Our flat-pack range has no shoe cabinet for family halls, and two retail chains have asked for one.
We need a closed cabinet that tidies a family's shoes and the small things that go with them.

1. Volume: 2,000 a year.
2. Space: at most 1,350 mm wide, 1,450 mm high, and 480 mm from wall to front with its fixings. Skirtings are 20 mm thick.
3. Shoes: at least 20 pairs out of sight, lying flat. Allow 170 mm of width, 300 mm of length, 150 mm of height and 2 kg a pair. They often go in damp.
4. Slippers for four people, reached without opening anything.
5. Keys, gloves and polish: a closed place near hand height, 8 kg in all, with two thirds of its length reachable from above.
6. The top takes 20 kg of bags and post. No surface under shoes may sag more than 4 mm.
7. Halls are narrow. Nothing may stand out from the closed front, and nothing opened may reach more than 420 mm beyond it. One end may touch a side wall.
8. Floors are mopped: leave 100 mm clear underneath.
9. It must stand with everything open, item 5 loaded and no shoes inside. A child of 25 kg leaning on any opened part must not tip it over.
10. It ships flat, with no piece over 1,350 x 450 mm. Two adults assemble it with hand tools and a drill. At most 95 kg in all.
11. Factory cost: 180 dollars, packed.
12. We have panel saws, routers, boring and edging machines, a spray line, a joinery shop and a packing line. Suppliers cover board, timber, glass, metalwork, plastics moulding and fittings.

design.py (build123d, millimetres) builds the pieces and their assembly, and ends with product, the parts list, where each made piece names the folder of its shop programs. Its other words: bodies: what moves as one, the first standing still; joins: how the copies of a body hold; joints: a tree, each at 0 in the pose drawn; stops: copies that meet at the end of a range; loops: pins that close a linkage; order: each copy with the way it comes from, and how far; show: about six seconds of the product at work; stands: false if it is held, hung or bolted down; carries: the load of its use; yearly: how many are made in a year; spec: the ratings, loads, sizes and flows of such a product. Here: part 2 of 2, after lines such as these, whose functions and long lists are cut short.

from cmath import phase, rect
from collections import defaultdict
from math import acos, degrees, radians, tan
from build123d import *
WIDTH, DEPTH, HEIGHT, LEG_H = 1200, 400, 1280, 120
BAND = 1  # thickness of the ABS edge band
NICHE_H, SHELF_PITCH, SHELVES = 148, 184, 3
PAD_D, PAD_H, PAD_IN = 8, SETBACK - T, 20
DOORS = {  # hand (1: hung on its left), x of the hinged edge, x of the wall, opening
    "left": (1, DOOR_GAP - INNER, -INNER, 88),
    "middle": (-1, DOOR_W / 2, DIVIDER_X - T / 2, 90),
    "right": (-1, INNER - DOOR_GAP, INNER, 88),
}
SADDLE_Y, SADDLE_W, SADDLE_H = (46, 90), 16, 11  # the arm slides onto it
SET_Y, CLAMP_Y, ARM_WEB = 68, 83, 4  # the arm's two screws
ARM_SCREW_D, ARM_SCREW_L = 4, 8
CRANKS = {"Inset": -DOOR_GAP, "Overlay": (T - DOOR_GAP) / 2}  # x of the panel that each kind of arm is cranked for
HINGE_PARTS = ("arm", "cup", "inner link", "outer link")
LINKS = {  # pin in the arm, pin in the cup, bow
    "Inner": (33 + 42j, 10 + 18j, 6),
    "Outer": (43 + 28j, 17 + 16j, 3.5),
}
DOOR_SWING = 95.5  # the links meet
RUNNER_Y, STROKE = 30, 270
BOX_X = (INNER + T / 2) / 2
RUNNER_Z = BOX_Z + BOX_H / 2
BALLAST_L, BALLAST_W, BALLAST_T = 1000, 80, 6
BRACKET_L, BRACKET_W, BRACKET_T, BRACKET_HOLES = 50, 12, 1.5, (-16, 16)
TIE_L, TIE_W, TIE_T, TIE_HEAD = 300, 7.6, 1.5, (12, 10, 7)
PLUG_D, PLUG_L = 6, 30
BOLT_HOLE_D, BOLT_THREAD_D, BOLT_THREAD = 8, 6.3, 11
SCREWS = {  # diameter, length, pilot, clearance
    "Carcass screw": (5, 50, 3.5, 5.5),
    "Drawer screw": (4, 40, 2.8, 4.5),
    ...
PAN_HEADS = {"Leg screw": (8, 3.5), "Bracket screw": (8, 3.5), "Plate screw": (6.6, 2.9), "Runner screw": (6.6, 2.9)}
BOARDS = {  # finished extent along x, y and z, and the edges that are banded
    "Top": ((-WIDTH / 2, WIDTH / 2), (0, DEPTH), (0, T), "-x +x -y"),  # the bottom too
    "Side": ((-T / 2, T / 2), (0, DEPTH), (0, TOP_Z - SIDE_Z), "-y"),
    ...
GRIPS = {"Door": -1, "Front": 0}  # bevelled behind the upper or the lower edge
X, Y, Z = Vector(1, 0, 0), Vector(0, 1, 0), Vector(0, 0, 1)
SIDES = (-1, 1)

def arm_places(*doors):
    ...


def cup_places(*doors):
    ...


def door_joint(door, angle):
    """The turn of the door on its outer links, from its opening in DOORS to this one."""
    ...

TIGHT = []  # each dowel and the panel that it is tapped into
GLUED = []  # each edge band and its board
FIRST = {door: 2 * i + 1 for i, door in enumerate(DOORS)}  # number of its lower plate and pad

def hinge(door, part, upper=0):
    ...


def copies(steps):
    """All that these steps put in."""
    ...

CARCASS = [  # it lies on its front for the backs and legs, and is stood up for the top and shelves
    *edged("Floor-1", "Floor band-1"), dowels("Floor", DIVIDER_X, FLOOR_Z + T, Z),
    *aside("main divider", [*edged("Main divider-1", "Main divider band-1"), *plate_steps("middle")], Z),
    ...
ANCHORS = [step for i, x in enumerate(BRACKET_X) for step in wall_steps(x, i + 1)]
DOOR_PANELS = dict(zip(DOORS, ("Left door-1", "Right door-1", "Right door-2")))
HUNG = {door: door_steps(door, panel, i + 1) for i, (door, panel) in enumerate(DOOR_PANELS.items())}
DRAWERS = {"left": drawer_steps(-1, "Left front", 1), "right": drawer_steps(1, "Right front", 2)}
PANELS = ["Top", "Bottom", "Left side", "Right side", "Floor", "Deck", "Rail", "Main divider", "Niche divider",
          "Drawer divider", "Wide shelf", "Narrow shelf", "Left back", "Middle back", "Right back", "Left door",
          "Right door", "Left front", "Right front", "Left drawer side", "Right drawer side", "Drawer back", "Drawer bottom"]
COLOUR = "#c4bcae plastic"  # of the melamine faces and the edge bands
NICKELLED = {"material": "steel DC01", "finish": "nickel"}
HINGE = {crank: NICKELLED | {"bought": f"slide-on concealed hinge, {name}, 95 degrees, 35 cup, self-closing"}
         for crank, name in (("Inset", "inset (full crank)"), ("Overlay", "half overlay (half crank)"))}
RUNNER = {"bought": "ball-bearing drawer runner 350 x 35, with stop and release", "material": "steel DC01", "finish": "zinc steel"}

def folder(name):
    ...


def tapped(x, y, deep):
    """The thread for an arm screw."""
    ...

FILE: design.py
def pin_of(door, name, end):
    """A point on the axis of a link's pin: end 0 in the arm, 1 in the cup."""
    pin, places = LINKS[name][end], (arm_places, cup_places)[end](door)
    return (places[0] * Pos(pin.real, pin.imag)).position

def door_joints(door):
    """The range is counted on the outer link, and swings the door from shut to DOOR_SWING."""
    axis = Z * -DOORS[door][0]
    return [
        *[{"name": f"{door} {name.lower()} link", "type": "hinge", "on": "carcass", "moves": f"{door} {name.lower()} links",
           "at": pin_of(door, name, 0), "axis": axis} for name in LINKS],
        {"name": f"{door} door", "type": "hinge", "on": f"{door} outer links", "moves": f"{door} door", "at": pin_of(door, "Outer", 1),
         "axis": axis, "range": [door_joint(door, 0), door_joint(door, DOOR_SWING)],
         "holds_by": [hinge(door, "cup"), hinge(door, "outer link")]}]


product = {
    "name": "Shoe cabinet",
    "yearly": 2000,
    "stands": True,  # on its legs; the ties, whose plugs sit in the wall, only keep it from being pulled over
    "pieces": {
        **{name: {"folder": folder(name), "material": "MDF", "finish": COLOUR} for name in PANELS},
        **{name: {"folder": folder(name), "material": "ABS", "finish": "#1c1a17 plastic"} for name in ("Corner leg", "Middle leg")},
        **{f"{kind} band": {"bought": f"ABS edge band {28 if kind in (*GRIPS, 'Wide shelf') else 22} x {BAND}, cut for the {kind.lower()}",
                            "material": "ABS", "finish": COLOUR} for kind in BOARDS},
        **{f"{crank} {part}": HINGE[crank] | (tapped(wall + SADDLE_H + ARM_WEB, SET_Y, ARM_WEB) if part == "arm" else {})
           for crank, wall in CRANKS.items() for part in HINGE_PARTS},
        "Hinge plate": NICKELLED | {"bought": "slide-on mounting plate 37/32, with height slots"} | tapped(SADDLE_H, CLAMP_Y, ARM_SCREW_L),
        "Arm screw": {"bought": f"ISO7045 M{ARM_SCREW_D}x{ARM_SCREW_L}"},  # they come fitted in arm and plate
        "Cabinet rail": RUNNER,
        "Drawer rail": RUNNER,
        "Steel plate": {"bought": f"steel flat {BALLAST_W} x {BALLAST_T}, {BALLAST_L} long, drilled",
                        "material": "steel S235JR", "finish": "zinc steel"},
        "Wall bracket": {"bought": f"anti-tip bracket {BRACKET_L} x {BRACKET_W} x {BRACKET_T}, with bridge",
                         "material": "steel DC01", "finish": "zinc steel"},
        "Wall tie": {"bought": f"cable tie {TIE_L} x {TIE_W}, 530 N", "material": "PA6", "finish": "white plastic"},
        "Wall plug": {"bought": f"wall plug {PLUG_D} x {PLUG_L}", "material": "PA6", "finish": "grey plastic"},
        "Dowel": {"bought": "fluted wooden dowel 8 x 30", "material": "beech", "finish": "beech"},
        "Cam bolt": {"bought": "cam connector bolt 34", "material": "cold-heading steel C10C", "finish": "zinc steel",
                     "threads": [{"male": True, "d": BOLT_THREAD_D, "pitch": -2.2, "from": [0, 0, 0], "to": [0, 0, -BOLT_THREAD]}]},
        "Cam": {"bought": "connector cam 15 for 18 board", "material": "zinc", "finish": "nickel"},
        "Drawer cam": {"bought": "connector cam 15 for 15 board", "material": "zinc", "finish": "nickel"},
        "Shelf pin": {"bought": "shelf pin 5 x 16 with collar", "material": "cold-heading steel C10C", "finish": "nickel"},
        "Door pad": {"bought": f"FOOT {PAD_D}x{PAD_H}", "finish": "clear"},
        "Joint tape": {"bought": "self-adhesive joint tape 30", "material": "PVC", "finish": "#857c70 plastic"},
        **{name: {"bought": f"{'TAPPING' if name in PAN_HEADS else 'WOOD'} {d}x{length}",
                  "finish": "blackened steel" if name == "Leg screw" else "zinc steel"} for name, (d, length, _, _) in SCREWS.items()},
    },
    "bodies": {
        "carcass": ["Floor-1"],
        **{f"{door} door": [c for c in copies(steps[:1]) if "arm" not in c.lower() and "link" not in c] for door, steps in HUNG.items()},
        **{f"{door} {link}s": [hinge(door, link), hinge(door, link, 1)] for door in DOORS for link in ("inner link", "outer link")},
        **{f"{side} drawer": copies(steps) for side, steps in DRAWERS.items()},
    },
    "joins": [
        *TIGHT,
        *GLUED,
        *[[f"Door pad-{FIRST[door] + i}", panel, "glue"] for door, panel in DOOR_PANELS.items() for i in (0, 1)],
        *[[f"Wall tie-{n}", f"Wall bracket-{n + i}", "linked"] for n in (1, 2) for i in (0, 2)],
        *[[f"Joint tape-{i + 1}", f"{name} back-1", "glue"] for i, outer in enumerate(("Left", "Right")) for name in (outer, "Middle")],
        *[[f"{name} shelf-{level + 1}", f"Shelf pin-{2 * SHELVES * wall + 2 * level + i + 1}", "rests"]
          for wall, name in enumerate(("Wide", "Wide", "Narrow", "Narrow")) for level in range(SHELVES) for i in (0, 1)],
    ],
    "joints": [
        *[joint for door in DOORS for joint in door_joints(door)],
        # The runners' own stops end the stroke, their detents keep it shut and their levers let it out
        *[{"name": f"{side} drawer", "type": "slide", "on": "carcass", "moves": f"{side} drawer",
           "at": [s * BOX_X, RUNNER_Y, RUNNER_Z], "axis": -Y, "range": [0, STROKE]} for side, s in zip(DRAWERS, SIDES)],
    ],
    "loops": [{"between": [f"{door} inner links", f"{door} door"], "at": pin_of(door, "Inner", 1), "axis": Z} for door in DOORS],
    "stops": [
        *[{"joint": f"{door} door", "at": door_joint(door, 0), "between": [f"Door pad-{n}", "Floor band-1"]} for door, n in FIRST.items()],
        *[{"joint": f"{door} door", "at": door_joint(door, DOOR_SWING), "between": [hinge(door, "inner link"), hinge(door, "outer link")]}
          for door in DOORS],
        *[{"joint": f"{side} drawer", "at": 0, "between": [f"Drawer rail-{n}", f"Cabinet rail-{n}"]} for side, n in zip(DRAWERS, (1, 4))],
    ],
    "order": CARCASS + ANCHORS + [step for steps in (*HUNG.values(), *DRAWERS.values()) for step in steps],
    "show": [
        {"move": {f"{door} door": door_joint(door, 0) for door in DOORS}, "seconds": 1.5},
        {"move": {"left drawer": STROKE, "right drawer": STROKE / 2}, "seconds": 1.5},
        {"move": {"left drawer": 0, "right drawer": 0}, "seconds": 1.5},
        {"move": {f"{door} door": 0 for door in DOORS}, "seconds": 1.5},
    ],
    "carries": [
        *[{"on": [f"{name} shelf-{i + 1}" for i in range(SHELVES)], "newtons": SHELVES * each} for name, each in (("Wide", 100), ("Narrow", 50))],
        {"on": ["Drawer bottom-1", "Drawer bottom-2"], "newtons": 100},
        {"on": ["Floor-1"], "newtons": 150},
        {"on": ["Top-1"], "newtons": 250},
    ],
    "spec": {"size": [WIDTH, None, HEIGHT], "grams": 90000},
}
